We inspect open-pit mines for their operators and build our own field equipment.
After a blast or a slip, people may not walk the ground until it has been looked at, so we need a four-wheeled, radio-controlled inspection rover with a camera that its driver sees by.

1. Volume: 5 rovers a year.
2. It carries 1 kg of instruments.
3. One person lifts it into a truck: 10 kg at most without instruments. Ready to drive, in any pose, it stays within 650 mm long, 480 mm wide and 700 mm high.
4. Laden, it climbs a 30 degree gravel slope and stops and starts there. On level ground it reaches 2 m/s.
5. It clears a 45 mm stone under its axles, and keeps all four wheels on the ground with one of them on a 50 mm stone.
6. It turns round on a bench 1.6 m wide without reversing.
7. With power lost or switched off, it holds itself on that slope. Loss of radio signal stops and holds it within 1 s. A person beside it can cut all drives by hand.
8. The driver's view turns 80 degrees to each side and 40 degrees up and down, and is lit at night.
9. It also carries two of our action cameras, 42 x 20 x 31 mm, in two-finger frames.
10. Haul-truck drivers must see it: a lit marker at least 550 mm above ground.
11. It runs 30 minutes of mixed driving on one of our 11.1 V, 5 Ah packs (96 x 47 x 39 mm, XT60 socket in the end). The pack is changed in the field.
12. It works in rain, spray and grit. It need not wade.
13. Our workshop and its suppliers cover sheet metal, welding, casting, plastics moulding and printing, machining, gear cutting, wire forming, heat treatment, coating and electronics assembly.

The designer's answer:

**What the slope and the stones ask**

I take 8 kg for the rover and 1 kg of instruments. On 30 degrees, 9 × 9.81 × sin 30° = 44 N pulls it back. Tyre size follows from clearance. The axle case, its skid and the screw heads reach 27.7 mm below the wheel axis, so a 140 mm tyre would leave 42 mm and fail. A bought 160 x 100 tyre leaves 52 mm. The climb then asks 44 × 0.08 = 3.5 N m at the wheels in all.

**Turning on a narrow bench**

Skid steering needs no knuckles, but it drags the tyres sideways. At a friction of 0.8 that takes 0.8 × 88 × 0.17 = 12 N m of yaw, or about 6.7 N m at the wheels, where the same grip passes only 5.6. So the wheels steer. With a 343 mm wheelbase and 27.5 degrees at the inner wheel, front steering alone sweeps a circle of about 2 m. Steering both axles in opposite senses brings it to about 1.3 m. The rear axle is the front one turned round, so both share all their pieces.

Each axle has its own servo. Its 3.4 N m on a 24 mm horn, against the knuckle's 32 mm arm, gives 4.5 N m. Dragging both wheels round their 58.5 mm offset takes 2 × 0.8 × 22 × 0.0585 = 2.1 N m. A sprung saver gives above 3.5 N m, so that a blow on a wheel doesn't strip the servo. A lug on the knuckle then meets the carrier at 29 degrees, before the knuckle can reach the turning wheel joint.

**Solid axles on links**

Independent suspension would fix the gear cases to the frame, and they would sink toward the stones with every bump. A solid axle keeps its 52 mm through the whole travel. A rigid frame would lift a wheel on the 50 mm stone. Here each axle rolls about 5 degrees, which moves each shock less than 5 mm, and 9 mm of droop is there.

Four ball-ended links locate each axle. The springs give 1.8 N/mm and are fitted 10 mm short of free length, so each pushes with 18 N. A 3 mm sway bar steadies each axle. It comes in two halves, because a bar with both legs bent couldn't pass the closed sleeves in the frame. A clamp coupling joins them.

**One motor, one brake**

Four wheel motors would each need a seal, a reducer and a brake down in the grit. One brushless motor in the sprung frame drives both axles through a gearbox and two telescopic shafts. The stages are 13/62, 14/44 through an idler, and 13/39: 45 to 1. At 1500 rpm/V and 11.1 V the wheels turn at 370 rpm, or 3.1 m/s unloaded. At 25 A the gearbox gives 2.15 N m, about 6 N m at the wheels.

The brake must hold 3.5 / 3 = 1.2 N m at the gearbox output. A 0.62 N m spring-applied brake is too weak there. On the motor shaft it would turn at 19,000 rpm on a full pack, against its 6000. On the lay shaft between them it turns at 4000 rpm and holds 0.62 × 44/14 = 1.95 N m at the output. The idler lifts it clear of the propeller shaft.

If one axle jams, all the torque goes there. The controller's 60 A would give 5.2 N m at the output, or about 7.6 N m on each half shaft, and the wheel joints are good for 6. A slipper clutch therefore lets go at 4 N m, which puts 5.8 N m on each. The tyres, at a friction of 1, slip near 2.5 N m, so normal driving never reaches it.

**Frame, deck and covers**

Two 3 mm plates of 6061, 38 mm apart, are cut by laser and carry gearbox, links and shocks directly. Spacers and bent channels hold them apart. A 2 mm deck lies on top and carries the controller, receiver, fuse, relay and distribution board. The covers are 2.5 mm nylon. The nose is split down the middle, so its halves slide off sideways past the camera head. A lip with a gutter lies under the joints between covers, and leads pass through grommets.

**The head, the lamps and the marker**

Two micro servos turn the view 90 degrees to each side and 45 degrees up and down. About 0.2 kg at 50 mm asks 0.1 N m at most, and each gives 0.4. An 8 x 16 ball bearing above the pan servo takes the head's weight and jolts off its spline. Two cube lamps ride on the head and follow the view. Two more stand on jointed arms at the sides. The action cameras stand on posts on the middle cover, and a lit whip with a flag reaches 633 mm.

**Making five a year**

Ten axle cases a year don't repay a pattern or a die, so cases, knuckles and carriers are milled from 6061, and tubes and rims turned. That lets each bearing seat be cut with its shoulder. Shafts and spur gears are 42CrMo4, hardened, with ground seats. Covers, battery box and head case are sintered from nylon powder, which needs no mould and no supports but must be able to run out of every hollow. Deck, frame plates and the head's brackets are laser-cut, the smaller ones bent too. Bevel gears, joints, dampers, servos, clutch and brake are bought.

**Power and the stop circuit**

The pack feeds a 50 A fuse and a 70 A relay, then the motor controller and a distribution board. The stop button on the tail carries only the coils of relay and brake, about 0.7 A, yet it cuts every drive and lets the springs set the brake. A small processor frees the brake only while the driver asks for motion or sets a switch for pushing. It sets it 0.5 s after the signal is lost. The steering leads hang in slack bows to the moving axles, and the tail's leads have loops so that its cover lifts off.

**Assembly and service**

Axles and gearbox are closed and greased on the bench. The gearbox goes between the side plates, the sway bars are threaded in, and the axles are hung. The loaded deck follows, then the head and the covers: middle, nose halves, tail. Wheels go on next, and the battery last. It slides in from the left behind a two-screw hatch, and a slot in the floor lets a finger draw it out. The clutch can be set in place: a pin through a plugged port holds its nut while the rover is pushed.

**Check against the brief**

- Volume: no piece needs a mould or die of its own. Not costed.
- Instruments: met for the load, open for the room. The deck's middle lies 1.5 mm above the battery, so no screws can go through there, and tape would have to be renewed whenever they come off. Four M3 clinch studs, 120 x 54 mm apart, therefore stand 20 mm above the deck and take a plate or straps under nuts. Their heads are flush underneath, so that pack and hatch slide past. The leads that cross there must be moved aside. Under the middle cover the camera screws leave 45 mm above the deck, and the buyer must say whether the instruments fit.
- Mass: met, at an estimated 8 kg. That is 1 kg over my own 7 kg budget.
- Size: met, at about 570 x 420 mm at full lock with the head tilted forward, and 633 mm high.
- Climb and speed: met on torque and gearing, 6 N m against 3.5 for the slope alone, or 5.2 with gravel drag and a start at 1 m/s², and 3.1 m/s unloaded. Grip on gravel is to be tested (the slope takes a friction of 0.58), and so is the start on the slope: the brake frees before the motor pulls, so the rover may roll back a little until the processor's program lets the motor pull first.
- Stones: met, 52 mm under the axles. Between them the frame stands 66 mm up, and falls to about 36 mm at full bump.
- Wheels on the ground: met on shock travel, to be tested on stones.
- Turning: met on paper at 1.3 m. The outer wheel stands at 25 degrees where pure rolling asks 19, so it scrubs.
- Holding: met on torque, 1.95 N m against 1.2, while each axle has grip at both wheels. The differentials are open, so a lifted wheel frees its axle and the rover may roll away. A friction lock would need half of the 3.5 N m on each axle and drag the tyres in every turn, so the driver's instructions must keep people from below the rover on a slope. The hazard stays open: each differential needs a lock that sets with the brake, which isn't in the model yet. Its hold is to be tested on gravel, with one wheel on a 50 mm stone.
- Signal loss: not shown at a friction of 0.8, missed below 0.7. From 2 m/s down 30 degrees the brake would need at least 2 × 9 / (73 − 44) = 0.6 s, after the 0.5 s delay. So the distribution board has a tilt sensor and reads the motor's Hall signal. With the drag brake it holds descents to 2 m/s, and those beyond 15 degrees to 0.5 m/s. At a friction of 0.8 the tyres pass 68 N on 15 degrees, where 23 N pull, so the stop takes 0.5 + 2 × 9 / (68 − 23) = 0.9 s. On 30 degrees they pass 61 N, and it takes 0.5 + 0.5 × 9 / (61 − 44) = 0.8 s. Below a friction of 0.7 it takes over 1 s, so the delay must be shortened and steep descents slowed further, and it must be tested on loose gravel. On the level, from 3.5 m/s, it takes 0.5 + 3.5 × 9 / 71 = 0.94 s. All these sums leave out the brake's closing time. The level stop is to be tested too, and the processor's program is still to be written.
- Hand stop: met by the circuit.
- View, lamps and action cameras: met, with 90 and 45 degrees.
- Marker: met. The whip reaches 633 mm and is lit up to its cap, at 610 mm. The flag hangs from 522 mm down, as at the tip it would leave only the lights below 489 mm in view.
- Running time: 80% of 55 Wh allows 89 W on average for 30 minutes. To be tested.
- Pack change: met. The 47 x 39 mm pack slides in a bay of 48 x 40.5 mm.
- Rain and grit: to be tested. The weakest points are the head case's air slots. They have hoods outside, as camera and transmitter sit within 1.5 mm of them. The motor and the two micro servos are bought in waterproof versions, as the plain ones are not rated for spray.

Three more limits go into the driver's instructions. On a jammed axle the wheel joints have only 3% in hand and the front pinion bearing exceeds its static rating, so the clutch setting matters. It must come down to about 3 N m, still above the tyres' 2.5, and the bearing be worked out again. A sharp turn at full speed can tip the rover, so the radio is set to halve the speed at full lock. Whether half is enough must be worked out. An emergency stop from 3.5 m/s down a 30 degree slope puts about 73 N × 1.9 m = 140 J into a brake bought for 85 J, so steep descents stay at 0.5 m/s. The distribution board sees to that, not the driver alone.

The rover's release waits for the differential locks and the clutch setting, for the processor's program, which must hold those descents, and for its test on gravel.

design.py (build123d, millimetres) builds the pieces and their assembly, and ends with product, the parts list, where each made piece names the folder of its shop programs. Part 1 of 4:

FILE: design.py
"""Four-wheeled mine inspection rover: four-wheel drive and steering on solid axles, with a pan-and-tilt camera head."""
import contextlib
import functools
import math
from collections import defaultdict

from build123d import *


# ---------------------------------------------------------------- stance
# The rover faces -y. Its rear axle is the front axle turned round, so both share all pieces.
WHEELBASE, TRACK = 343, 285
MIDDLE = WHEELBASE / 2
TYRE_R, TYRE_W, LUGS = 80, 100, 16
LEAN, LEAN_Z = 5, 110
STEER = {"front": 12.5, "rear": -12}
PITCH = {2: 0.4, 2.5: 0.45, 3: 0.5, 4: 0.7, 5: 0.8, 6: 1, 6.35: 1.27}
M2_CLEAR, M3_CLEAR, M3_CLOSE, M5_CLEAR, M6_CLEAR, TAPPING_PILOT, SMALL_PILOT = 2.4, 3.4, 3.1, 5.5, 6.6, 2.3, 1.7
SHORT_THREAD, SIDE_THREAD, LONG_THREAD = 5, 6, 7
EDGE_BREAK = 0.3                       # milled on the cut edges of deck and side plates; smaller plates are tumbled
DOWEL_TIGHT, DOWEL_FREE, CLINCH_HOLE = 2.48, 2.52, 4.2       # reamed for 2.5 m6 dowels; drilled for clinch nuts
PINION_SEAT_D = 6.008                                         # m5 seat for two ball bearings 6 x 19
SEAT = {685: 10.99, 686: 12.99, 626: 18.99, 688: 15.99, 6800: 18.99}       # N7 seats for ball bearings 5 x 11, 6 x 13, 6 x 19, 8 x 16 and 10 x 19
END_PLAY = 0.2                         # at one shoulder of a pair of ball bearings, so that closing a case or tightening a nut never loads the balls

# ---------------------------------------------------------------- wheel (z outward from the tyre's middle)
RIM_D, RIM_LIP_D, RIM_HALF, RIM_WALL, BARREL_WALL = 66, 74, 44, 2, 1.5          # 2.6 inch bead seat
WEB_IN, WEB_SPLIT, WEB_OUT, RIM_PILOT_D = 6, 11, 15, 58
RIM_HOLES, RIM_SCREW_R, RIM_VENT_R, RIM_VENT_D = 5, 20, 21, 10
HEX = 17                               # standard 17 mm wheel hexagon of 1/8 trucks

# ---------------------------------------------------------------- axle (origin at its middle, -y toward the bumper)
CASE, CASE_W, CASE_SCREW = 48, 30, 17.5
RING_ROOM_D, RING_ROOM_END, CUP_ROOM_D, NOSE_D = 40, -3, 27, 23
SPIGOT, FLANGE, TUBE_D, TUBE_SEAT_D = 2, 4, 18, 17
TUBE_BORE, TUBE_BORE_END, TUBE_NECK = 13, 56, 7
CARRIER_X, LUG_T, TUBE_END, CARRIER_SCREW_X = 58.5, 7, 70, 62
KING_X, KNUCKLE_H, KNUCKLE_W, EAR_GAP, EAR_TOP = 84, 27.4, 23, 14, 18.5
SCRUB = TRACK / 2 - KING_X
WHEEL_BEARINGS, NOSE_END, HUB_PIN_X, STUB_END = (15, 39), 44, 46.5, 84     # from the kingpin
PINION_BEARINGS, PINION_BEARING_W, PINION_JOINT = (21.5, 35.5), 6, 55.5
NOSE_FLANGE, NOSE_SCREW = (30, 31), (11.5, 12.5)
FINAL = dict(module=1, pinion=13, ring=39, face=6, shift=0.35)
DIFF = dict(module=0.8, spider=10, side=16, face=2.6, shift=0.3)
CUP_D, CUP_HALF, CUP_BACK, CUP_SCREW = 25, 7.6, 12, (9.6, 3.5)
# A blocked axle puts 5.8 N m on each wheel shaft: 215 MPa of shear at its pin and 245 at its flats, where the hardened steel yields at 500 or more.
SHAFT_D, SHAFT_FLATS, SHAFT_PIN, SIDE_HUB_D, SIDE_HUB_END = 6, 4.5, 2.5, 9.5, 10.5
FLAT_PLAY = 0.15                       # milled flats lie so far under the nominal width of a bought hub's bore
JOINTS = {"Joint": dict(bore=5, outside=11, pin=2), "Wheel joint": dict(bore=SHAFT_D, outside=12, pin=SHAFT_PIN)}
YOKE_END, YOKE_BORE, YOKE_PIN, EAR = 13.5, 6.7, 10, 4.4                   # along a universal joint, from its cross
LUG = (15, 17)                         # y and z of the carrier's two link bolts
TOP_LUG, TOP_LUG_W = (28, 27), 11
SKID_SCREW, BLOCK_SCREW, MOUNT_SCREW = (8, 12), (5.5, -12), (10, 11)
BUMPER_Y, BUMPER_W, BUMPER_Z, BUMPER_H, BUMPER_LEG, BUMPER_T = -56, 114, 6, 30, 15, 2
BUMPER_HOLES, BUMPER_HOLE_Z, BUMPER_SCREW = ((10.5, 16), (27.5, 11), (41.5, 8)), 23, (5.5, -49)
BLOCK_W, BLOCK_H = 20, 13
SKID_T, SKID_KNEE, SKID_TAIL, SKID_SLOPE = 2, -22.5, 17, 40

# ---------------------------------------------------------------- steering
# The tie rod lies ahead of the kingpins, so its balls stand outboard of them, as far as the tyres allow: the inner wheel leads.
ARM, ARM_BOSS, ARM_BOSS_D = (7, -32), 6, 9       # the ball on a knuckle, from its kingpin
SERVO_AT, SERVO_FACE, SERVO_EAR, SERVO_H = (-8, -16), 36, 7, 27       # low-profile servo, 40 x 20 x 27, with its case toward the bumper
HORN_R, HORN_Z, HORN_T, HORN_SWING = 24, 26.5, 4, 36                  # at full swing the inner wheel is at 27.5 degrees and the outer at 25
STOP_ANGLE, STOP_LUG, STOP_LUG_W = 29, (-18, 6.5), 5                  # when the saver gives, a lug on the inner knuckle meets its carrier before the knuckle meets the wheel joint
MOUNT_RIBS, RIB_PITCH, RIB_GAP = 4, 8, 4.5                            # on the servo mount's front edge
SERVO_HOLES = [(x, y) for x in (-5, 5) for y in (-14, 34)]                # standard servo, 48 x 10, from its shaft

# ---------------------------------------------------------------- frame and suspension (y from the front axle, z from the ground)
FRAME_IN, PLATE_T = 19, 3
FRAME_OUT = FRAME_IN + PLATE_T
BALL_W, ROD_END, ROD_THREAD = 9, 18, 9
LINK_SPACER, SHOCK_SPACER, SHOCK_FOOT_D = 5.5, 10.5, 14
LOWER_PIVOT, UPPER_PIVOT, SHOCK_PIVOT, NOSE_BAR = (140, 76), (132, 118), (110, 178), (-21, 181)
# With one shock shut and the other open, a sway bar's legs stand 24 degrees apart: 1.9 N m, 370 MPa of shear and 670 of bending in its wire.
# One wheel on its bump rubber gives half of that.
SWAY_PIVOT, SWAY_BALL, SWAY_TWIST = (100, 188), (34, 18, 175), 24
SWAY_D, SWAY_HALF, SWAY_BEND_R, SWAY_GAP, SWAY_SLEEVE = 3, 60, 7.5, 0.5, 7
SWAY_CLAMP_D, SWAY_CLAMP_L, SWAY_COLLAR_D, SWAY_COLLAR_L = 14, 26, 8, 5
SWAY_CLAMP_SCREWS = [(3.8, -2.5, z) for z in (-9.8, -3.4, 3.4, 9.8)]
SLOPE_TOP, SLOPE_ANGLE, SLOPE_L, SLOPE_FLANGE, SLOPE_T, SLOPE_NUTS, SLOPE_NUT_H = (-8, 178), 29, 94, 15, 1.5, (8, 84), 8.5
SLOPE_SLOT_AT, SLOPE_SLOT, SLOPE_GROMMET, SLOPE_LEAD_SLOT = 60, (28, 1.5), (-10, 82), 3       # along the plate; the grommet and its slot lie behind the servo
NOSE_SCREWS, BLOCK_SCREWS = ((-18, 197), (1, 198)), ((79, 197), (79, 180))
PLATE_EDGE = [(134, 66), (127, 76), (122, 112), (104, 135), (67, 135), (-10, 178), (-28, 172), (-28, 204), (107, 204), (107, 187), (118, 186), (124, 168)]
PLATE_WINDOWS = [[(14, 186), (14, 196), (68, 196), (68, 180), (52, 166)], [(62, 158), (74, 170), (100, 168), (112, 160), (102, 144), (82, 144)],
                 [(120, 136), (124, 158), (155, 158), (155, 109), (138, 109), (138, 126), (128, 128)]]       # the brake stands in the last
PORT_WINDOW = [(162, 158), (162, 119)]       # over the slipper clutch's port
EDGE_SLOTS, EDGE_SLOT, EDGE_SLOT_PITCH, EDGE_SLOT_SLANT = 5, (10, 4), 12, 60       # the ribbed band along the sloping edge
SPRING_D, SPRING_WIRE, SPRING_COILS, SPRING_FITTED, SPRING_FREE, SPRING_SEAT = 19, 1.7, 9, 60, 70, 30      # 1.8 N/mm, and 18 N at ride height
DAMPER_END, DAMPER_OUT, DAMPER_IN, BUMP_RUBBER = 70, 9, 18, 10      # the rubber takes the last 4.5 of the stroke

# ---------------------------------------------------------------- gearbox (origin on the output shaft)
OUTPUT_Z = 90
FIRST = dict(module=0.5, pinion=13, wheel=62)
SECOND = dict(module=0.7, pinion=14, idler=25, wheel=44)        # 15 : 1 in the box, 45 : 1 to the wheels; the idler lifts the brake clear of the propeller shaft
IDLER_Z = SECOND["module"] * (SECOND["idler"] + SECOND["wheel"]) / 2
LAY_Z = IDLER_Z + SECOND["module"] * (SECOND["pinion"] + SECOND["idler"]) / 2
MOTOR_Z = LAY_Z + FIRST["module"] * (FIRST["pinion"] + FIRST["wheel"]) / 2
BOX_HALF, BOX_ROOM, BOX_ROOM_D, IDLER_ROOM_D, BOX_LOW, BOX_HIGH = 18, 11, 33, 22, -19, 70
BOX_STEP, BOX_STEP_Z = 7, 18           # the case is deeper round the slipper clutch
MOTOR_FACE, SLIP_ROOM = BOX_HALF + BOX_STEP, BOX_ROOM + BOX_STEP
BOX_SCREWS = [(x, z) for x in (-14.5, 14.5) for z in (BOX_LOW + 4.5, BOX_HIGH - 4.5)]
BOX_DOWELS = [(-15, 19), (15, 19)]
BOX_SIDE_Y, BOX_SIDE_Z, BOX_SHAFT_HOLE, OUTPUT_JOINT = 14.5, (-8, 14), 8, 32
MOTOR_SCREW, MOTOR_SCREW_SINK = 12.5, 7.5       # 36 mm motor: two M3 holes 25 apart
MOTOR_L, MOTOR_FLAT, PINION_SCREW = 60, 1.1, 10.3       # the flat on its shaft, from the axis, and the set screw's place along the pinion
BRAKE_D, BRAKE_L, BRAKE_SCREW_R, BRAKE_FLATS, BRAKE_HUB = 48, 14, 21, 4, (2, 9)      # on the lay shaft's front end; its hub lies so far from the cover
SLIP_D, SLIP_SEAT_D, SLIP_THREAD, SLIP_FLATS, LINING_T, SLIP_PLATE_T = 22, 12, 10, 5, 1, 1.5      # slipper clutch on the lay shaft
SLIP_SPRINGS, SLIP_SPRING_T, SLIP_STACK, SLIP_NUT_D, SLIP_NUT_H, SLIP_PORT_D = 3, 0.9, 3.5, 18, 5.2, 5
SLEEVE_END, SLEEVE_BORE, SLEEVE_SLOT, SLOT_AT, SLIDE = 60, 5.1, 2.6, 45, 6
BACKLASH = 0.06

# ---------------------------------------------------------------- body
DECK_Z, DECK_T = 214, 2
FLOOR = DECK_Z + DECK_T
BODY_HALF, BODY_NOSE, BODY_TAIL, BODY_TOP, TAIL_TOP, WALL = 96, -25, 375, 277, 263, 2.5
RED_END, WHITE_END, ROOF_STEP, SEAM = 130, 230, 242, 0.4          # joints between the covers
LAP, GUTTER, LIP_T, LIP_REACH = 0.4, 1.3, 1.8, 5.5                # a lip under each joint: its play, its gutter's depth, its floor and its reach
WELL_Y, WELL_A, WELL_B, WELL_R = 23, 77, 42, 34
NOSE_SOLID = 55                        # so far to each side, the nose and the well share one wall, with no slit that would trap powder
WELL_RIM_R = 0.8                       # rounds the rim, which would run out to a feather edge on the sloping nose
BODY_SCREWS = {"nose": [(86, -12), (86, 116), (30, 76)], "middle": [(86, 184), (86, 218)], "tail": [(86, 250), (84, 360)]}
DECK_NOSE_SCREW, DECK_BLOCK_SCREW = (0, -7), (9, 72)
BAY_HALF, BAY_Y, BAY_LOW, BAY_STEP = 55, (126, 184, 234), 171, 190
BAY_SCREWS = [(s * x, y) for s in (-1, 1) for x, y in ((22, 121.5), (50, 229))]
HATCH_SCREWS = [(121.5, 204), (205, 204)]
POCKET_X, POCKET_END, POCKET_MOUTH = 24, 214, (42, 200)       # the lead pocket behind the pack, and x and y of its mouth behind the hatch
MOTOR_LEADS = [(3.5, "blue"), (3.5, "yellow"), (3.5, "orange"), (2.5, "black")]
FINGER_SLOT, MOTOR_GROMMET, MOTOR_GROMMET_D, LEAD_SPREAD = (30, 18), (-3, 203), 15, 2.6      # in the floor and the back of the battery box
BATTERY, BATTERY_SOCKET = (96, 47, 39), (6, 6)     # "shorty" hard case, and y and z of the XT60 socket in its end
ESC_AT, ESC_HOLES = (-12, 208), (-24, 24)
BOARD_AT, BOARD, BOARD_HOLE, BOARD_LIFT = (0, 296), (120, 76), (56, 34), 6
PLUGS = {"front": (-42, -32), "controller": (-24, -32), "rear": (-9, -32), "pan": (7, -32), "tilt": (19, -32), "receiver": (38, -32), "supply": (-43, 31), "video": (36, 32), "whip": (46, 32),
         "relay": (-56, 16), "stop": (-56, 3), "brake": (-56, -8)}
RECEIVER_AT, FUSE_AT, FUSE_L, FUSE_HOLES = (-45, 102), (76, 295), 54, (-32, 32)
RELAY_AT, RELAY_END = (-75, 264), 53       # its screw, and from there the end of its socket
GROMMET_D, WHISKER_GROMMET_D, HEAD_GROMMET_D, WELL_PORT_D = 17, 6, 7, 10
PLUG_HOLE_D = 11                       # passes a 2-pole JST XH plug, 7.5 x 5.8
POWER_GROMMET, STEERING_GROMMET, BRAKE_GROMMET, WELL_PORT_Z = (34, 208), (-6, 89), (-9, 107), 230
PLUG_AT = (34, 44, 268)
WHISKERS = [(-71, 110), (73, 218)]
STOP_Z, WHIP_Y, WHIP_TOP = 236, 300, 632
FLAG, FLAG_Z, FLAG_T, FLAG_SWING = [(0, 0), (88, 12), (64, 108), (0, 122)], 400, 0.5, 19
LAMP, LAMP_BOSS = 28, 2.3
ARM_ROOT, ELBOW_X, ARM_L, ARM_SWING = (170, 255), 120, 39, 44
CAMERA_AT, CAMERA_FOOT, CAMERA_POSTS, CAMERA_BLOCK_H, FORK_H = (45, 190), 276, {"short": 10, "long": 30}, 25, 13
BOSS, WHIP_BOSS, ROOT_STUD, WHIP_STUD = 8.5, 9, 16, 18         # the shell's thickness under the posts, and their studs

# ---------------------------------------------------------------- head (origin where its two axes cross)
HEAD_Y, HEAD_Z = 10, 269
PAN_BASE, PAN_HALF, YOKE_HALF, YOKE_TOP, BRACKET_T = -15, 19.5, 21.5, 22, 1.5
MINI_H, MINI_EARS, MINI_EAR, HORN_HOLES = 29, (-8.5, 19.5), 8, (-7, 7)        # micro servo, 23 x 12 x 29
PAN_HUB_T, PAN_BEARING, PAN_FACE = 2.5, -23, -23.5       # the undersides of the pan bearing, and the pan servo's face
PAN_LEAD_H = 5                         # the pan servo's lead, above the deck
TILT_FACE, PIVOT_HOLE = 14, 7.5
HEAD_HALF, HEAD_FRONT, HEAD_BACK, HEAD_BROW, HEAD_TOP, LENS_Z, SMA_Y = 16, -16, 16, 58, 64, 35, 4
COVER_SCREWS = [(x, z) for x in (-12.5, 12.5) for z in (26, 53)]
CHEEK_W, CHEEK_H, FLANK_BOSS, FLANK_BOSS_D, COVER_DIMPLE = 4.5, 1.5, (10, 49), 8, (7, 51)
BAR_D, BAR_Y, BAR_X, BAR_R, BAR_SCREW, LAMP_Z = 6, 7, 58.5, 12, 9, 53
SADDLE_SCREW, HEAD_LEAD_Z, SMA_NUT = (-8, 12), 45, 1.7


# ================================================================ features that many pieces share
X, Y, Z = Vector(1, 0, 0), Vector(0, 1, 0), Vector(0, 0, 1)
UP = (Align.CENTER, Align.CENTER, Align.MIN)


def at(point, z=Z, x=None):
    """A place: its origin, its z axis and, if it matters, its x axis."""
    z = Vector(z).normalized()
    x = Vector(x) if x is not None else (Y if abs(z.X) > 0.9 else X)
    return Location(Plane(origin=point, x_dir=x - z * x.dot(z), z_dir=z))


def polar(r, degrees):
    return r * math.cos(math.radians(degrees)), r * math.sin(math.radians(degrees))


def both(x, y):
    return [(-x, y), (x, y)]


def four(x, y):
    return both(x, -y) + both(x, y)


def chamfered(profile):
    """A turned section from corners (radius, z) or (radius, z, chamfer)."""
    points = []
    for before, corner, after in zip([profile[-1], *profile], profile, [*profile[1:], profile[0]]):
        if len(corner) == 2:
            points.append(corner)
            continue
        for other in (before, after):
            share = corner[2] / math.dist(other[:2], corner[:2])
            points.append(tuple(c + (o - c) * share for c, o in zip(corner[:2], other)))
    return points


def turn(profile, place=Location(), mode=Mode.ADD):
    """Revolves a section about the z axis of a place."""
    plane = Plane(place)
    with BuildSketch(Plane(plane.origin, plane.x_dir, -plane.y_dir), mode=Mode.PRIVATE) as section:
        Polygon(*chamfered(profile), align=None)
    revolve(section.sketch, Axis(plane.origin, plane.z_dir), mode=mode)


def rod(point, way, d, length, mode=Mode.ADD):
    with Locations(at(point, way)):
        Cylinder(d / 2, length, align=UP, mode=mode)


def hole(point, way, d, depth):
    rod(point, way, d, depth, Mode.SUBTRACT)


def drilled(point, way, d, depth):
    """A blind hole that ends in the drill's point."""
    turn([(0, 0), (d / 2, 0), (d / 2, depth), (0, depth + 0.3 * d)], at(point, way), Mode.SUBTRACT)


def tapped(point, way, d, depth):
    """A blind thread, with the core hole two pitches deeper."""
    hole(point, way, d, depth)
    drilled(point, way, d - PITCH[d], depth + 2 * PITCH[d])


def seat(point, way, d, depth, lead=0.3):
    """A bearing or spigot seat with its lead-in."""
    turn([(0, 0), (d / 2 + lead, 0), (d / 2, lead), (d / 2, depth), (0, depth)], at(point, way), Mode.SUBTRACT)


def block(x, y, z, radius=0, along=Axis.Z, mode=Mode.ADD):
    """A block between pairs of coordinates, with the edges along one axis rounded."""
    with BuildPart(mode=Mode.PRIVATE) as solid:
        with Locations((sum(x) / 2, sum(y) / 2, sum(z) / 2)):
            Box(abs(x[1] - x[0]), abs(y[1] - y[0]), abs(z[1] - z[0]))
        if radius:
            fillet(solid.edges().filter_by(along) if along else solid.edges(), radius)
    add(solid.part, mode=mode)


def outline(points, radius=0):
    with BuildSketch(mode=Mode.PRIVATE) as sketch:
        Polygon(*points, align=None)
        if radius:
            fillet(sketch.vertices(), radius)
    face = sketch.faces()[0]
    return face if face.normal_at().Z > 0 else -face


def blended(sketch, radius):
    """An outline whose inside corners have the radius that a cutter leaves."""
    grown = sketch.faces()[0].outer_wire().offset_2d(radius)
    return Face(grown.offset_2d(-radius))


def web(first, second):
    """The outline round two circles, each (centre, radius)."""
    (a, ra), (b, rb) = first, second
    heading, spread = math.degrees(math.atan2(b[1] - a[1], b[0] - a[0])), math.degrees(math.acos((ra - rb) / math.dist(a, b)))
    on = lambda centre, r, angle: tuple(c + v for c, v in zip(centre, polar(r, heading + angle)))
    with BuildSketch(mode=Mode.PRIVATE) as sketch:
        with BuildLine():
            ThreePointArc(on(b, rb, -spread), on(b, rb, 0), on(b, rb, spread))
            ThreePointArc(on(a, ra, spread), on(a, ra, 180), on(a, ra, -spread))
            for s in (-1, 1):
                Line(on(a, ra, spread * s), on(b, rb, spread * s))
        make_face()
    return sketch.sketch


def double_d(d, across):
    """A round with two flats, which face x."""
    with BuildSketch(mode=Mode.PRIVATE) as sketch:
        Circle(d / 2)
        Rectangle(across, d + 1, mode=Mode.INTERSECT)
    return sketch.sketch


def flats(d, across, span):
    """Cuts two flats, which face x, on a shaft along z."""
    for s in (-1, 1):
        block((across / 2 * s, d * s), (-d, d), span, mode=Mode.SUBTRACT)


def prism(face, plane, start, end, mode=Mode.ADD):
    extrude(plane.offset(start) * face, end - start, dir=plane.z_dir, mode=mode)


def stud(d, shoulder, tip):
    """The corners of a turned thread from its shoulder to its tip, with relief and chamfer."""
    way, p = math.copysign(1, tip - shoulder), PITCH[d]
    root, relief = round(d / 2 - 0.7 * p, 2), 1.5 if d < 6 else 2
    return [(root, shoulder), (root, shoulder + way * relief), (d / 2, shoulder + way * relief), (d / 2, tip, round(0.7 * p, 2)), (0, tip)]


def flank(module, teeth, shift, radius, backlash):
    """Half the angle that an involute tooth takes up at a radius."""
    pitch, angle = module * teeth / 2, math.radians(20)
    involute = lambda a: math.tan(a) - a
    thick = module * (math.pi / 2 + 2 * shift * math.tan(angle)) - backlash
    return thick / 2 / pitch + involute(angle) - involute(math.acos(min(pitch * math.cos(angle) / radius, 1)))


def tooth(module, teeth, shift=0, backlash=BACKLASH):
    """One tooth on +x, reaching a little below its root."""
    pitch = module * teeth / 2
    root, tip = pitch - module * (1.25 - shift), pitch + module * (1 + shift)
    start = max(root, pitch * math.cos(math.radians(20)))
    side = [polar(r, math.degrees(flank(module, teeth, shift, r, backlash))) for r in (start, (start + tip) / 2, tip)]
    foot = polar(root - 0.3 * module, math.degrees(flank(module, teeth, shift, start, backlash)))
    other = lambda p: (p[0], -p[1])
    with BuildSketch(mode=Mode.PRIVATE) as sketch:
        with BuildLine():
            Polyline(side[0], foot, other(foot), other(side[0]))
            ThreePointArc(*map(other, side))
            ThreePointArc(other(side[2]), (tip, 0), side[2])
            ThreePointArc(*side[::-1])
        make_face()
    return sketch.faces()[0]


def spur_teeth(module, teeth, start, end):
    """Cuts the gaps of a spur gear into a blank; a gap lies on +x."""
    with BuildSketch(mode=Mode.PRIVATE) as gaps:
        Circle(module * (teeth / 2 + 1.5))
        Circle(module * (teeth / 2 - 1.25), mode=Mode.SUBTRACT)
        with PolarLocations(0, teeth, 180 / teeth):
            add(tooth(module, teeth), mode=Mode.SUBTRACT)
    prism(gaps.sketch, Plane.XY, start, end, Mode.SUBTRACT)


def bevel_teeth(module, teeth, mate, face, shift, back, phase=0):
    """A straight bevel gear with its apex at the origin and its back at z = back; a tooth lies on +x."""
    cone, reach = math.atan2(teeth, mate), module * math.hypot(teeth, mate) / 2
    sin, cos, small = math.sin(cone), math.cos(cone), 1 - face / reach
    deep = module * (1.25 - shift)
    root = (reach * sin - deep * cos, reach * cos + deep * sin)
    turn([(0, root[1] * small), (root[0] * small, root[1] * small), root, (root[0] - (back - root[1]) * 0.4, back), (0, back)])
    ends = [(Plane((0, 0, reach / cos), (cos, 0, -sin), (sin, 0, cos)) * tooth(module, teeth / cos, shift, 0.1 * module)).transform_geometry(Matrix([[k, 0, 0, 0], [0, k, 0, 0], [0, 0, k, 0], [0, 0, 0, 1]])) for k in (small + 0.01, 0.99)]
    one = Solid.make_loft([end.outer_wire() for end in ends], ruled=True)
    with PolarLocations(0, teeth, phase):
        add(one)


# ================================================================ standard parts
def socket(top, across, depth):
    with BuildSketch(Plane.XY.offset(top), mode=Mode.PRIVATE) as key:
        RegularPolygon(across / 2, 6, major_radius=False)
    extrude(key.sketch, -depth, mode=Mode.SUBTRACT)


def make_cap_screw(d, length):
    head, key = {2: (3.8, 1.5), 3: (5.5, 2.5), 4: (7, 3), 5: (8.5, 4)}[d]
    with BuildPart() as screw:
        turn([(0, -length), (d / 2, -length, 0.12 * d), (d / 2, 0), (head / 2, 0), (head / 2, d, 0.08 * d), (0, d)])
        socket(d, key, 0.55 * d)
    return screw.part


def make_button_screw(length, d=3):
    head, high, key = {3: (5.7, 1.65, 2), 4: (7.6, 2.2, 2.5)}[d]
    crown, rim, tip = (0.4 * d, high), (head / 2, 0.15 * high), 0.12 * d
    with BuildPart() as screw:
        with BuildSketch(Plane.XZ):
            with BuildLine():
                Polyline(crown, (0, high), (0, -length), (d / 2 - tip, -length), (d / 2, tip - length), (d / 2, 0), (head / 2, 0), rim)
                ThreePointArc(rim, (0.38 * head, 0.66 * high), crown)
            make_face()
        revolve(axis=Axis.Z)
        socket(high, key, d / 3)
    return screw.part


def make_tapping_screw(d, length):
    head, high = {2.2: (4.2, 1.8), 2.9: (5.5, 2.4)}[d]
    with BuildPart() as screw:
        turn([(0, -length), (0.1 * d, -length), (d / 2, 0.8 * d - length), (d / 2, 0), (head / 2, 0), (head / 2, high, 0.3 * d), (0, high)])
        with Locations(Pos(0, 0, high), Pos(0, 0, high) * Rot(0, 0, 90)):
            Box(0.5 * head, 0.2 * d, high, mode=Mode.SUBTRACT)
    return screw.part


def make_set_screw():
    with BuildPart() as screw:
        turn([(0, -4), (1.5, -4, 0.35), (1.5, 0), (0, 0)])
        socket(0, 1.5, 1.5)
    return screw.part


def make_nut(d, across, high, collar=0):
    with BuildPart() as nut:
        with BuildSketch():
            RegularPolygon(across / 2, 6, major_radius=False)
        extrude(amount=high)
        if collar:
            turn([(0, high), (0.47 * across, high), (0.4 * across, high + collar), (0, high + collar)])
        hole((0, 0, 0), Z, d, high + collar)
    return nut.part


def make_ring(bore, outside, length):
    """A washer, spacer, spring pin, bearing ring or coil spring."""
    with BuildPart() as ring:
        Cylinder(outside / 2, length, align=UP)
        hole((0, 0, 0), Z, bore, length)
    return ring.part


def make_pin(d, length):
    with BuildPart() as pin:
        turn([(0, 0), (d / 2, 0, 0.1 * d), (d / 2, length, 0.1 * d), (0, length)])
    return pin.part


def make_clinch_nut():
    with BuildPart() as nut:
        turn([(1.5, -0.9), (2.1, -0.9), (2.1, 0), (3.15, 0), (3.15, 1.5), (1.5, 1.5)])
    return nut.part


def make_insert():
    with BuildPart() as insert:
        turn([(1.5, -5), (2, -5), (2, 0), (1.5, 0)])
    return insert.part


def make_grommet(panel_hole, bore, panel=DECK_T, squeeze=0):
    neck, rim = panel_hole / 2 + squeeze, panel_hole / 2 + 2
    with BuildPart() as grommet:
        turn([(bore / 2, -1.5), (rim, -1.5, 0.6), (rim, 0), (neck, 0), (neck, panel), (rim, panel), (rim, panel + 1.5, 0.6), (bore / 2, panel + 1.5)])
    return grommet.part


def make_motor_grommet():
    """Seals the three phase leads and the Hall lead; its neck is squeezed in the wall."""
    blank = make_grommet(MOTOR_GROMMET_D, 0, WALL, squeeze=0.4)
    with BuildPart() as grommet:
        add(blank)
        for (x, y), (d, _) in zip(four(LEAD_SPREAD, LEAD_SPREAD), MOTOR_LEADS):
            hole((x, y, -2), Z, d, WALL + 4)
    return grommet.part


# ================================================================ bought units of the running gear
def make_rod_end():
    with BuildPart() as end:
        Cylinder(5.75, 3.6)
        turn([(0, 4.6), (1.8, 4.6), (3.5, 8.5), (3.5, ROD_END, 0.3), (0, ROD_END)], at((0, 0, 0), X))
        Sphere(4.04, mode=Mode.SUBTRACT)
        hole((ROD_END, 0, 0), -X, 4, ROD_THREAD + 0.5)
    return end.part


def make_rod_end_ball(bolt=3):
    with BuildPart() as ball:
        Sphere(4)
        Cylinder({3: 2.3, 4: 3}[bolt], BALL_W)
        Cylinder(bolt / 2 + 0.02, BALL_W, mode=Mode.SUBTRACT)
    return ball.part


def make_joint_yoke(bore, outside, pin):
    """Half of a universal joint: its hub lies along z, its ears on x, its cross pin on y."""
    r = outside / 2
    with BuildPart() as yoke:
        turn([(bore / 2, -3), (r, -3), (r, YOKE_END - 0.7), (bore / 2 + 0.8, YOKE_END), (bore / 2, YOKE_END)])
        with BuildSketch(Plane.YZ):
            Circle(2.4)
            Rectangle(4.8, 7, align=(Align.CENTER, Align.MIN))
            with Locations((0, 6.5)):
                Rectangle(outside + 1, 8, align=(Align.CENTER, Align.MIN))
        extrude(amount=r + 0.5, both=True, mode=Mode.INTERSECT)
        block((-3.4, 3.4), (-3, 3), (-3, 6.5), mode=Mode.SUBTRACT)
        hole((-r - 0.5, 0, 0), X, 3, outside + 1)
        hole((0, -r - 0.5, YOKE_PIN), Y, pin, outside + 1)
    return yoke.part


def make_joint_cross(outside):
    span = outside - 0.6
    with BuildPart() as cross:
        Box(6.7, 6.7, 3.6)
        chamfer(cross.edges().filter_by(Axis.Z), 1.5)
        for way in (X, Y):
            rod(way * -span / 2, way, 2.94, span)
    return cross.part


def make_ring_gear():
    with BuildPart() as gear:
        bevel_teeth(FINAL["module"], FINAL["ring"], FINAL["pinion"], FINAL["face"], -FINAL["shift"], CUP_BACK)
        turn([(0, CUP_BACK), (6.2, CUP_BACK), (6.2, 13), (5, 13), (5, 18, 0.3), (0, 18)])
        hole((0, 0, 0), Z, CUP_D + 0.04, CUP_HALF)
        hole((0, 0, 0), Z, CUP_RECESS, CUP_RECESS_END)
        hole((0, 0, 0), Z, CUP_BORE, 18)
        with Locations(*[(x, y, CUP_BACK) for x, y in four(*CUP_SCREW)]):
            CounterBoreHole(M2_CLEAR / 2, 2.1, 2.2)
    return gear.part


def make_bevel_pinion():
    with BuildPart() as gear:
        bevel_teeth(FINAL["module"], FINAL["pinion"], FINAL["ring"], FINAL["face"], FINAL["shift"], 21)
        shoulder, tip = PINION_JOINT - YOKE_END, PINION_JOINT - YOKE_BORE
        turn([(0, 21), (4.2, 21), (4.2, PINION_BEARINGS[0]), (PINION_SEAT_D / 2, PINION_BEARINGS[0]), (PINION_SEAT_D / 2, shoulder, 0.2), (2.5, shoulder), (2.5, tip, 0.3), (0, tip)])
        hole((0, -3, PINION_JOINT - YOKE_PIN), Y, 2, 6)
    return gear.part


def make_side_gear():
    with BuildPart() as gear:
        bevel_teeth(DIFF["module"], DIFF["side"], DIFF["spider"], DIFF["face"], -DIFF["shift"], CUP_HALF - 0.1, 180 / DIFF["side"])
        turn([(0, CUP_HALF - 1), (SIDE_HUB_D / 2, CUP_HALF - 1), (SIDE_HUB_D / 2, SIDE_HUB_END, 0.3), (0, SIDE_HUB_END)])
        with BuildSketch():
            add(double_d(SHAFT_D + 0.04, SHAFT_FLATS + 0.04))
        extrude(amount=SIDE_HUB_END, mode=Mode.SUBTRACT)
    return gear.part


def make_spider_gear():
    with BuildPart() as gear:
        bevel_teeth(DIFF["module"], DIFF["spider"], DIFF["side"], DIFF["face"], DIFF["shift"], CUP_HALF - 0.1)
        hole((0, 0, 0), Z, 2.56, CUP_HALF)
    return gear.part


def make_motor():
    """The can stands on z = 0; the shaft leaves along -z."""
    with BuildPart() as can:
        turn([(1.65, -1.5), (6.45, -1.5), (6.45, 0), (18, 0, 0.8), (18, MOTOR_L, 1.5), (1.65, MOTOR_L), (1.65, 50.1), (8.2, 50.1), (8.2, 7.9), (1.65, 7.9)])
        for z in range(12, 50, 6):
            turn([(17.2, z), (18, z), (18, z + 2), (17.2, z + 2)], mode=Mode.SUBTRACT)
        for x in (-MOTOR_SCREW, MOTOR_SCREW):
            hole((x, 0, 0), Z, 3, 5)
    return can.part


def make_motor_rotor():
    with BuildPart() as rotor:
        turn([(0, -15), (1.59, -15, 0.2), (1.59, 8), (8, 8), (8, 50), (1.59, 50), (1.59, MOTOR_L, 0.2), (0, MOTOR_L)])
        block((MOTOR_FLAT, 2), (-2, 2), (-15, -3), mode=Mode.SUBTRACT)       # under the pinion's set screw
    return rotor.part


def make_brake():
    """Springs clamp its disc until the coil pulls them off. It stands on z = 0, with a pilot in the gearbox cover."""
    pilot, room = BOX_SHAFT_HOLE / 2 - 0.03, BRAKE_HUB[1] + 1
    with BuildPart() as brake:
        turn([(2.8, -1.5), (pilot, -1.5, 0.4), (pilot, 0), (BRAKE_D / 2, 0, 0.3), (BRAKE_D / 2, BRAKE_L, 0.2), (0, BRAKE_L),
              (0, room), (5.5, room), (5.5, 5.05), (17.7, 5.05), (17.7, 2.95), (5.5, 2.95), (5.5, 1.5), (2.8, 1.5)])
        for x, y in both(BRAKE_SCREW_R, 0):
            hole((x, y, 0), Z, M3_CLEAR, BRAKE_L)
    return brake.part


def make_brake_disc():
    """It floats on the two flats of the lay shaft."""
    start, end = BRAKE_HUB
    with BuildPart() as disc:
        turn([(0, start), (5, start), (5, 3), (17.5, 3), (17.5, 5), (5, 5), (5, end), (0, end)])
        prism(double_d(5.04, BRAKE_FLATS + 0.04), Plane.XY, start, end, Mode.SUBTRACT)
    return disc.part


def make_slipper_hub():
    """It slides onto two flats of the lay shaft. Its own flats key the pressure plate, and the spur gear runs on its seat between two linings."""
    flange, seat_r, neck, start, end = SPUR_WEB[1] + LINING_T, SLIP_SEAT_D / 2 - 0.02, SLIP_PLATE_Z + 0.6, LAY_TEETH[1], SLIP_ROOM - 0.05
    with BuildPart() as hub:
        turn([(0, start), (SLIP_THREAD / 2, start, 0.4), (SLIP_THREAD / 2, neck), (seat_r, neck), (seat_r, flange), (SLIP_D / 2, flange), (SLIP_D / 2, flange + 1.5, 0.3), (3.5, flange + 1.5), (3.5, end), (0, end)])
        flats(SLIP_SEAT_D, SLIP_THREAD + 0.4, (neck, SPUR_WEB[0]))
        prism(double_d(GEAR_BORE, SLIP_FLATS + 0.04), Plane.XY, start, end, Mode.SUBTRACT)
    return hub.part


def make_slipper_plate():
    with BuildPart() as plate:
        with BuildSketch():
            Circle(SLIP_SEAT_D / 2 + 0.05)
            Rectangle(SLIP_THREAD + 0.5, SLIP_D, mode=Mode.INTERSECT)
        bore = extrude(amount=SLIP_PLATE_T, mode=Mode.PRIVATE)
        Cylinder(SLIP_D / 2, SLIP_PLATE_T, align=UP)
        add(bore, mode=Mode.SUBTRACT)
    return plate.part


SLIP_SPRING_H = SLIP_STACK / SLIP_SPRINGS


def make_slipper_spring():
    """One of three disc springs in series, as the nut sets them: together 0.85 flatter than free, which gives 770 N, and still 620 when the linings have lost 0.2."""
    with BuildPart() as spring:
        turn([(5.1, 0), (5.6, 0), (10, SLIP_SPRING_H - SLIP_SPRING_T), (10, SLIP_SPRING_H), (9.5, SLIP_SPRING_H), (5.1, SLIP_SPRING_T)])
    return spring.part


def make_slipper_nut():
    with BuildPart() as nut:
        turn([(SLIP_THREAD / 2, 0), (SLIP_NUT_D / 2, 0, 0.3), (SLIP_NUT_D / 2, SLIP_NUT_H, 0.8), (SLIP_THREAD / 2, SLIP_NUT_H)])
        with PolarLocations(SLIP_NUT_D / 2, 4):
            Box(4, 3, SLIP_NUT_H, align=UP, mode=Mode.SUBTRACT)
    return nut.part


def make_port_plug():
    """Its stem is squeezed in the hole."""
    stem = SLIP_PORT_D / 2 + 0.3
    with BuildPart() as plug:
        turn([(0, -4), (stem, -4, 0.6), (stem, 0), (4, 0), (4, 2, 0.6), (0, 2)])
    return plug.part


def make_motor_pinion():
    with BuildPart() as pinion:
        Cylinder(FIRST["module"] * (FIRST["pinion"] / 2 + 1), 7.5, align=UP)
        spur_teeth(FIRST["module"], FIRST["pinion"], 0, 7.5)
        rod((0, 0, 7.5), Z, 11.2, 5.5)
        hole((0, 0, 0), Z, 3.2, 13)
        hole((0, 0, PINION_SCREW), X, 3, 6)
    return pinion.part


def make_steering_servo():
    """Origin on the output shaft, in the case's face; the case lies toward +z."""
    with BuildPart() as case:
        block((-10, 10), (-10, 30), (0, SERVO_H), 2.2)
        block((-9.5, 9.5), (-17, 37), (SERVO_EAR, SERVO_EAR + 2.5), 1.5)
        for z in (12, 21):
            block((-11, 11), (-11, 31), (z, z + 0.5), mode=Mode.SUBTRACT)
            block((-9.6, 9.6), (-9.6, 29.6), (z, z + 0.5), 2)
        for x, y in SERVO_HOLES:
            hole((x, y, SERVO_EAR), Z, 3.4, 2.5)
        hole((0, 0, 0), Z, 6, 6)
        hole((0, 0, 6), Z, 10, 3)
    return case.part


def make_steering_spline():
    with BuildPart() as spline:
        turn([(0, -4), (2.95, -4), (2.95, 6.05), (4.9, 6.05), (4.9, 8.95), (0, 8.95)])
        hole((0, 0, -4), Z, 3, 6)
    return spline.part


SAVER_H = SERVO_FACE - HORN_Z - 0.5
SAVER_SPLIT = (HORN_T + SAVER_H) / 2


def make_steering_horn():
    """The servo saver's arm. Its dog and the hub's stand in the gap of a C-spring, which a blow on a wheel opens."""
    with BuildPart() as horn:
        extrude(web(((0, 0), 10), ((HORN_R, 0), 4.5)), HORN_T, dir=Z)
        block((7.2, 9.5), (-2, 2), (HORN_T, SAVER_SPLIT - 0.1))
        hole((0, 0, 0), Z, 5.06, HORN_T)
        hole((HORN_R, 0, 0), Z, 4, HORN_T)
    return horn.part


def make_saver_hub():
    with BuildPart() as hub:
        turn([(1.6, 0), (2.5, 0), (2.5, HORN_T), (7, HORN_T), (7, SAVER_H), (2.95, SAVER_H), (2.95, SAVER_H - 3.5), (1.6, SAVER_H - 3.5)])
        block((6, 9.5), (-2, 2), (SAVER_SPLIT + 0.1, SAVER_H))
    return hub.part


def make_saver_spring():
    with BuildPart() as spring:
        turn([(7.5, HORN_T), (9.5, HORN_T), (9.5, SAVER_H), (7.5, SAVER_H)])
        block((0, 10), (-2, 2), (HORN_T, SAVER_H), mode=Mode.SUBTRACT)
    return spring.part


def make_sway_clamp():
    """A slit sleeve on the z axis; two screws draw it shut on each half of the bar."""
    r, half = SWAY_CLAMP_D / 2, SWAY_CLAMP_L / 2
    with BuildPart() as clamp:
        turn([(SWAY_D / 2, -half, 0.3), (r, -half, 0.5), (r, half, 0.5), (SWAY_D / 2, half, 0.3)])
        block((0, r), (-0.4, 0.4), (-half, half), mode=Mode.SUBTRACT)
        for x, y, z in SWAY_CLAMP_SCREWS:
            hole((x, y, z), -Y, 5.8, r)
            hole((x, 0, z), -Y, 3.2, r)
            hole((x, 0, z), Y, 3, r)
    return clamp.part


def make_sway_collar():
    with BuildPart() as collar:
        turn(spacer(SWAY_D + 0.05, SWAY_COLLAR_D, SWAY_COLLAR_L))
        hole((0, 0, SWAY_COLLAR_L / 2), X, 3, SWAY_COLLAR_D)
    return collar.part


def make_damper_body():
    """Along z from the upper ball."""
    with BuildPart() as body:
        turn([(0, ROD_END - ROD_THREAD), (2, ROD_END - ROD_THREAD, 0.4), (2, ROD_END), (6.4, ROD_END, 1), (6.4, 25), (7, 25), (7, 44), (6.5, 44), (6.5, DAMPER_END, 1), (1.54, DAMPER_END),
              (1.54, DAMPER_END - 9), (5, DAMPER_END - 9), (5, DAMPER_END - 12 - DAMPER_OUT - DAMPER_IN), (0, DAMPER_END - 12 - DAMPER_OUT - DAMPER_IN)])
    return body.part


def make_damper_collar():
    with BuildPart() as collar:
        turn([(7, -4), (10, -4, 0.5), (10, 0), (7.6, 0), (7.6, 2), (7, 2)])
    return collar.part


def make_damper_rod():
    """Along z from the lower ball, with its spring seat and piston."""
    piston = SHOCK_L - DAMPER_END + 9 + DAMPER_OUT
    with BuildPart() as shaft:
        turn([(0, ROD_END - ROD_THREAD), (2, ROD_END - ROD_THREAD, 0.4), (2, ROD_END), (4, ROD_END), (6, SPRING_SEAT - 4), (10, SPRING_SEAT - 2), (10, SPRING_SEAT), (7.5, SPRING_SEAT), (7.5, SPRING_SEAT + 2),
              (1.5, SPRING_SEAT + 2), (1.5, piston), (4.96, piston), (4.96, piston + 3), (0, piston + 3)])
    return shaft.part


def tyre_section(crown, shoulder, corner, side, bulge=None, heel=None):
    """Points are (radius, z) on the upper half; the tread is one arc, and so are shoulder and sidewall."""
    below = lambda point: (point[0], -point[1])
    with BuildSketch(Plane.XZ, mode=Mode.PRIVATE) as section:
        with BuildLine():
            ThreePointArc(below(shoulder), (crown, 0), shoulder)
            for arc in [(shoulder, corner, side)] + [(side, bulge, heel)] * bool(heel):
                ThreePointArc(*arc)
                ThreePointArc(*map(below, arc))
            if heel:
                Polyline(heel, (RIM_D / 2 + 0.05, heel[1]), (RIM_D / 2 + 0.05, -heel[1]), below(heel))
            else:
                Line(side, below(side))
        make_face()
    return section.sketch


def make_tyre():
    """Hollow carcass on the z axis with staggered chevron lugs."""
    half, lip = TYRE_W / 2, RIM_HALF - RIM_WALL
    lug = [(-4, -2), (6, -2), (12, 22), (18, half + 2), (5, half + 2), (0, 22)]
    bars = [Solid.extrude(Plane.YZ.offset(55) * outline([(y, z * s) for y, z in lug]), X * 27).rotate(Axis.Z, (k + (s < 0) / 2) * 360 / LUGS) for s in (1, -1) for k in range(LUGS)]
    with BuildPart() as tyre:
        add(bars)
        revolve(tyre_section(TYRE_R, (73, half - 9), (69.5, half - 2.7), (62.5, half)), Axis.Z, mode=Mode.INTERSECT)
        revolve(tyre_section(TYRE_R - 3.5, (70, half - 11), (65.5, half - 4), (57, half - 0.8), (47, half - 2.2), (37.5, lip)), Axis.Z)
        revolve(tyre_section(TYRE_R - 6, (67.5, half - 11.6), (63.8, half - 6), (56.6, half - 3.3), (47.5, half - 4.9), (38.5, lip - 5)), Axis.Z, mode=Mode.SUBTRACT)
    return tyre.part


# ================================================================ bought units of the body and head
def make_lamp():
    """A cube with its own cell that shines along -y; its 1/4-20 socket looks along -z."""
    h = LAMP / 2
    with BuildPart() as case:
        block((-h, h), (-h, h), (-h, h), 3.5, Axis.Y)
        chamfer(case.edges().filter_by(Axis.Y, reverse=True), 1)
        for y in (3, 6, 9):
            block((-h, h), (y, y + 1.2), (h - 1, h), mode=Mode.SUBTRACT)
        rod((0, 0, -h), -Z, 12, LAMP_BOSS)
        hole((0, 0, -h - LAMP_BOSS), Z, 6.35, 7)
        turn([(0, 0), (10.5, 0), (8, 1.5), (8, 4), (0, 4)], at((0, -h, 0), Y), Mode.SUBTRACT)
    return case.part


def make_lamp_lens():
    with BuildPart() as lens:
        with BuildSketch(Plane.XZ):
            with BuildLine():
                Polyline((0, 3.8), (0, 0), (8, 0), (8, 2.5))
                ThreePointArc((8, 2.5), (4, 3.5), (0, 3.8))
            make_face()
        revolve(axis=Axis.Z)
    return lens.part


def make_lamp_knob():
    with BuildPart() as knob:
        turn([(0, -8), (3.175, -8, 0.6), (3.175, 0), (5.5, 0), (5.5, 2), (8, 2), (8, 8, 1), (0, 8)])
        with PolarLocations(8.6, 10):
            Cylinder(1.5, 20, mode=Mode.SUBTRACT)
    return knob.part


def make_arm_root():
    """Origin at the elbow; its M5 stud goes through the body's side."""
    reach = ELBOW_X - BODY_HALF
    with BuildPart() as root:
        turn([(2.1, -6), (7.5, -6, 1.5), (7.5, 8, 1), (2.1, 8)])
        turn([(0, 5), (3.5, 5), (3.5, reach - 3), (5.5, reach - 3), (5.5, reach), (2.5, reach), (2.5, reach + ROOT_STUD, 0.5), (0, reach + ROOT_STUD)], at((0, 0, 0), -X))
    return root.part


def make_arm_link():
    with BuildPart() as link:
        turn([(2, 8), (7, 8, 1), (6, 12), (7.5, 14), (7.5, 24, 2), (0, 24), (0, 20), (2, 20)])
        rod((5, 0, 20), X, 7, ARM_L - 15)
        rod((ARM_L - 10, 0, 20), X, 4, 5)
    return link.part


def make_arm_socket():
    with BuildPart() as cup:
        turn([(0, -10), (5, -10, 1), (5, 5, 1.5), (0, 5)], at((0, 0, 0), X))
        rod((0, 0, 0), Z, 8, 6)
        hole((0, 0, 0), Z, 5, 6)
        hole((-10, 0, 0), X, 4, 5.8)
        Sphere(3.5, mode=Mode.SUBTRACT)
    return cup.part


def make_arm_stud():
    with BuildPart() as stem:
        turn([(0, 0), (2.5, 0), (2.5, 6), (2, 7), (2, 14), (5, 16), (5, 18), (3.175, 18), (3.175, 24, 0.6), (0, 24)])
        Sphere(3.5)
    return stem.part


def make_arm_knob():
    with BuildPart() as knob:
        turn([(0, -25), (2, -25, 0.4), (2, 0), (4, 0), (4.5, 11, 1), (0, 11)])
        prism(outline([(-4, 2), (4, 2), (9, 6), (9, 13), (-9, 13), (-9, 6)], 1.5), Plane.XZ, -2, 2)
    return knob.part


def make_action_camera():
    """In its frame, looking along -y; origin on the pivot of its two-finger mount."""
    with BuildPart() as camera:
        block((-21, 21), (-10, 10), (9, 40), 4, Axis.Y)
        chamfer(camera.edges().filter_by(Axis.Y, reverse=True), 1)
        block((0, 19), (-15, -9), (19, 38), 3.5, Axis.Y)
        hole((9.5, -15, 28.5), Y, 13, 1)
        block((-17, -5), (-10, -9.3), (22, 35), 1, Axis.Y, Mode.SUBTRACT)
        block((-17, 17), (9.3, 10), (13, 36), 1.5, Axis.Y, Mode.SUBTRACT)
        block((-16, -6), (-5, 5), (39, 41.5), 2)
        block((-22.5, -20), (-4, 4), (20, 29), 1.5, Axis.X)
        for x in (-4.5, 1.5):
            rod((x, 0, 0), X, 12, 3)
            block((x, x + 3), (-6, 6), (0, 9))
        hole((-5, 0, 0), X, 5.2, 10)
    return camera.part

def make_camera_fork():
    with BuildPart() as fork:
        block((-12, 12), (-12, 12), (-FORK_H, -6.5), 4)
        for x, wide in ((-10.5, 6), (-1.5, 3), (4.5, 3)):
            rod((x, 0, 0), X, 12, wide)
            block((x, x + wide), (-6, 6), (-7, 0))
        hole((-11, 0, 0), X, 5, 7)
        hole((-4, 0, 0), X, 5.2, 12)
        hole((0, 0, -FORK_H), Z, 5, 6.2)
    return fork.part


def make_thumb_screw():
    with BuildPart() as screw:
        turn([(0, -18), (2.5, -18, 0.5), (2.5, 0), (4.5, 0), (3.2, 4), (3.2, 15), (5.5, 19), (5.5, 23, 1), (0, 23)])
        with PolarLocations(5, 3):
            with Locations((0, 0, 18)):
                Cylinder(2.2, 5, align=UP)
    return screw.part


def make_whip():
    """Fibreglass rod on an M6 stud, with LEDs sunk in it up to the cap, so that the flag slides over them."""
    length = WHIP_TOP - TAIL_TOP - 2
    with BuildPart() as whip:
        turn([(0, -WHIP_STUD), (3, -WHIP_STUD, 0.6), (3, 0), (7, 0), (7, 16), (4, 24), (4, length), (0, length)])
        for z in range(34, length - 21, 11):
            block((-2, 2), (-4.8, -3), (z, z + 4), mode=Mode.SUBTRACT)
    return whip.part


def make_whip_cap():
    with BuildPart() as cap:
        turn([(4, -18), (5.2, -18), (5.2, 2, 1.5), (0, 2), (0, 0), (4, 0)])
    return cap.part


def make_mini_servo():
    """Origin on the output shaft, in the case's face; the case lies toward -z."""
    with BuildPart() as case:
        block((-6, 6), (-6, 17), (-MINI_H, -2), 1)
        rod((0, 0, -2), Z, 11.6, 2)
        block((-6, 6), (-10.5, 21.5), (-MINI_EAR - 2, -MINI_EAR), 1)
        for y in MINI_EARS:
            hole((0, y, -MINI_EAR), -Z, 2.3, 2)
        hole((0, 0, 0), -Z, 4.9, 4)
        hole((0, 0, -4), -Z, 8, 2)
    return case.part


def make_mini_spline():
    with BuildPart() as spline:
        turn([(0, -5.95), (3.9, -5.95), (3.9, -4.05), (2.4, -4.05), (2.4, 3), (0, 3)])
        hole((0, 0, 3), -Z, 2, 6)
    return spline.part


def make_mini_horn():
    """Origin in the face that carries the bracket."""
    with BuildPart() as horn:
        with BuildSketch():
            SlotOverall(20, 7, rotation=90)
        extrude(amount=-3)
        rod((0, 0, 0), -Z, 8, 5)
        hole((0, 0, -3), -Z, 4.8, 2)
        hole((0, 0, 0), -Z, 2.2, 3)
        for y in HORN_HOLES:
            hole((0, y, 0), -Z, 2, 3)
    return horn.part


PAN_HUB_H = PAN_BASE - PAN_BEARING


def make_pan_hub():
    """A horn on a journal for a ball bearing; origin in the face that carries the bracket."""
    shoulder, spline = 5 - PAN_HUB_H, PAN_FACE + 3 - PAN_BASE
    with BuildPart() as hub:
        with BuildSketch():
            SlotOverall(20, 7, rotation=90)
        extrude(amount=-PAN_HUB_T)
        turn([(0, 0), (5, 0), (5, shoulder), (4, shoulder), (4, -PAN_HUB_H, 0.3), (2.4, -PAN_HUB_H), (2.4, spline), (0, spline)])
        hole((0, 0, 0), -Z, 2.2, PAN_HUB_H)
        for y in HORN_HOLES:
            hole((0, y, 0), -Z, 2, PAN_HUB_T)
    return hub.part


def make_board_camera():
    """19 mm micro camera, looking along z from its front face."""
    with BuildPart() as camera:
        block((-9.5, 9.5), (-9.5, 9.5), (-12, 0), 2)
        turn([(0, 0), (5.5, 0), (5.5, 7, 0.6), (3.5, 7), (2.5, 5.8), (0, 6.3)])
        for s in (-1, 1):
            hole((9.5 * s, 0, -6), X * -s, 2, 4)
    return camera.part


def make_video_transmitter():
    """Hangs by its SMA socket, which stands up from z = 0."""
    with BuildPart() as unit:
        block((-9, 9), (-8, 9), (-7, 0), 1)
        rod((0, 0, 0), Z, 6.35, 11)
    return unit.part


def make_antenna_plug():
    with BuildPart() as plug:
        turn([(3.175, 0), (4.6, 0, 0.4), (4.6, 9), (3.6, 10), (3.6, 13), (4.4, 13), (4.4, 22, 0.6), (0, 22), (0, 7.8), (3.175, 7.8)])
    return plug.part


def make_antenna():
    with BuildPart() as antenna:
        Cylinder(3, 48, align=UP)
        block((-8.2, 8.2), (-4, 4), (47, 92), 1.2, None)
    return antenna.part


def make_battery():
    with BuildPart() as pack:
        block(*[(-size / 2, size / 2) for size in BATTERY], 2, None)
        y, z = BATTERY_SOCKET
        block((BATTERY[0] / 2 - 7, BATTERY[0] / 2), (y - 7, y + 7), (z - 3.5, z + 3.5), 2, Axis.X, Mode.SUBTRACT)
    return pack.part


def make_battery_plug():
    """Angled XT60 plug: its nose goes in along -x, its leads leave along +y."""
    with BuildPart() as plug:
        block((-7, 0), (-7, 7), (-3.5, 3.5), 2, Axis.X)
        block((0, 9), (-8, 12), (-4.5, 4.5), 1, None)
    return plug.part


def make_motor_controller():
    """Its base plate lies on z = 0 and gives its heat to the deck."""
    with BuildPart() as unit:
        block((-28, 28), (-17, 17), (0, 4), 3)
        block((-20, 20), (-17, 17), (4, 15), 2)
        for x in range(-18, 19, 4):
            block((x - 0.7, x + 0.7), (-14, 14), (15, 19))
        for x in ESC_HOLES:
            hole((x, 0, 0), Z, 3, 4)
    return unit.part


def make_receiver():
    with BuildPart() as unit:
        block((-14, 14), (-20, 20), (0, 14), 2)
        block((-11, 11), (10, 18), (8, 14), mode=Mode.SUBTRACT)
    return unit.part


def make_fuse_holder():
    """Its chamber takes a MIDI fuse, 41 x 12, on two M5 studs 30 apart, with their ring lugs."""
    with BuildPart() as holder:
        block((-8, 8), (FUSE_HOLES[0] - 4, FUSE_HOLES[1] + 4), (0, 4), 3)
        block((-12, 12), (-FUSE_L / 2, FUSE_L / 2), (0, 24), 2)
        for y in FUSE_HOLES:
            hole((0, y, 0), Z, 3, 4)
    return holder.part


def make_main_relay():
    """ISO maxi relay, 26 x 26 x 25, lying in its socket, with the coil's fuse on top; origin in the hole of its tab."""
    with BuildPart() as relay:
        block((-8, 8), (-6, 12), (0, 2), 3)
        block((-13, 13), (8, 33), (0, 26), 1.5, Axis.Y)
        block((-12.5, 12.5), (33, RELAY_END), (0.5, 25.5), 1, Axis.Y)
        block((2, 6), (37, 48), (25.5, 30), 0.8)
        hole((0, 0, 0), Z, M3_CLEAR, 2)
    return relay.part


def make_inline_plug():
    with BuildPart() as plug:
        turn([(0, -13), (3, -13), (4.5, -11), (4.5, -6), (5.5, -6), (5.5, 2), (4.2, 3), (2, 14), (0, 14)])
    return plug.part


def make_stop_switch():
    """For a 22 mm panel hole; the panel's face is z = 0."""
    with BuildPart() as switch:
        turn([(0, -34), (10, -34), (10, -12), (11, -12), (11, 0), (13.5, 0), (13.5, 3, 1), (7, 3), (7, 8), (14, 8), (14, 13, 3), (0, 14)])
    return switch.part


# ================================================================ wheel
BEAD, BARREL, LIP = RIM_D / 2, RIM_D / 2 - BARREL_WALL, RIM_LIP_D / 2
RIM_OUTER = [(M6_CLEAR / 2, WEB_SPLIT), (RIM_PILOT_D / 2 - 0.03, WEB_SPLIT, 0.3), (RIM_PILOT_D / 2 - 0.03, WEB_SPLIT + 1), (BEAD, WEB_SPLIT + 1, 0.3), (BEAD, RIM_HALF - RIM_WALL), (LIP, RIM_HALF - RIM_WALL, 0.3), (LIP, RIM_HALF, 0.6),
             (BARREL, RIM_HALF, 1.2), (BARREL, WEB_OUT, 3), (M6_CLEAR / 2, WEB_OUT)]
RIM_INNER = [(HEX / 2, WEB_IN), (BARREL, WEB_IN, 3), (BARREL, -RIM_HALF, 1.2), (LIP, -RIM_HALF, 0.6), (LIP, RIM_WALL - RIM_HALF, 0.3), (BEAD, RIM_WALL - RIM_HALF), (BEAD, WEB_SPLIT + 1, 0.3),
             (RIM_PILOT_D / 2, WEB_SPLIT + 1), (RIM_PILOT_D / 2, WEB_SPLIT), (HEX / 2, WEB_SPLIT)]
RIM_SCREWS = [polar(RIM_SCREW_R, 360 * k / RIM_HOLES) for k in range(RIM_HOLES)]
RIM_VENTS = [polar(RIM_VENT_R, 360 * (k + 0.5) / RIM_HOLES) for k in range(RIM_HOLES)]


def rim_holes(screw):
    for places, d in ((RIM_SCREWS, screw), (RIM_VENTS, RIM_VENT_D)):
        for x, y in places:
            hole((x, y, WEB_IN), Z, d, WEB_OUT - WEB_IN)


def make_outer_rim():
    with BuildPart() as rim:
        turn(RIM_OUTER)
        rim_holes(M3_CLEAR)
    return rim.part


def make_inner_rim():
    with BuildPart() as rim:
        turn(RIM_INNER)
        rim_holes(3)
        socket(WEB_SPLIT, HEX + 0.05, WEB_SPLIT - WEB_IN)
    return rim.part


HUB_SEAT = SCRUB + WEB_IN
PIN_SLOT, PIN_SLOT_END = 2.6, HUB_PIN_X + 1.5
WHEEL_HUB = [(4, NOSE_END, 0.3), (5.2, NOSE_END), (5.2, NOSE_END + 0.8), (8, NOSE_END + 0.8, 0.4), (8, HUB_SEAT - 8), (12, HUB_SEAT - 3), (12, HUB_SEAT, 0.3), (9.6, HUB_SEAT), (9.6, HUB_SEAT + 4.8, 0.5), (4, HUB_SEAT + 4.8)]


def make_wheel_hub():
    with BuildPart() as hub:
        turn(WHEEL_HUB)
        with BuildSketch(Plane.XY.offset(HUB_SEAT)):
            Circle(13)
            RegularPolygon(HEX / 2 - 0.03, 6, major_radius=False, mode=Mode.SUBTRACT)
        extrude(amount=5, mode=Mode.SUBTRACT)
        block((-PIN_SLOT / 2, PIN_SLOT / 2), (-9, 9), (NOSE_END, PIN_SLOT_END), mode=Mode.SUBTRACT)
    return hub.part


# ================================================================ axle, inside
STUB_SHOULDER = HUB_SEAT + 4.5
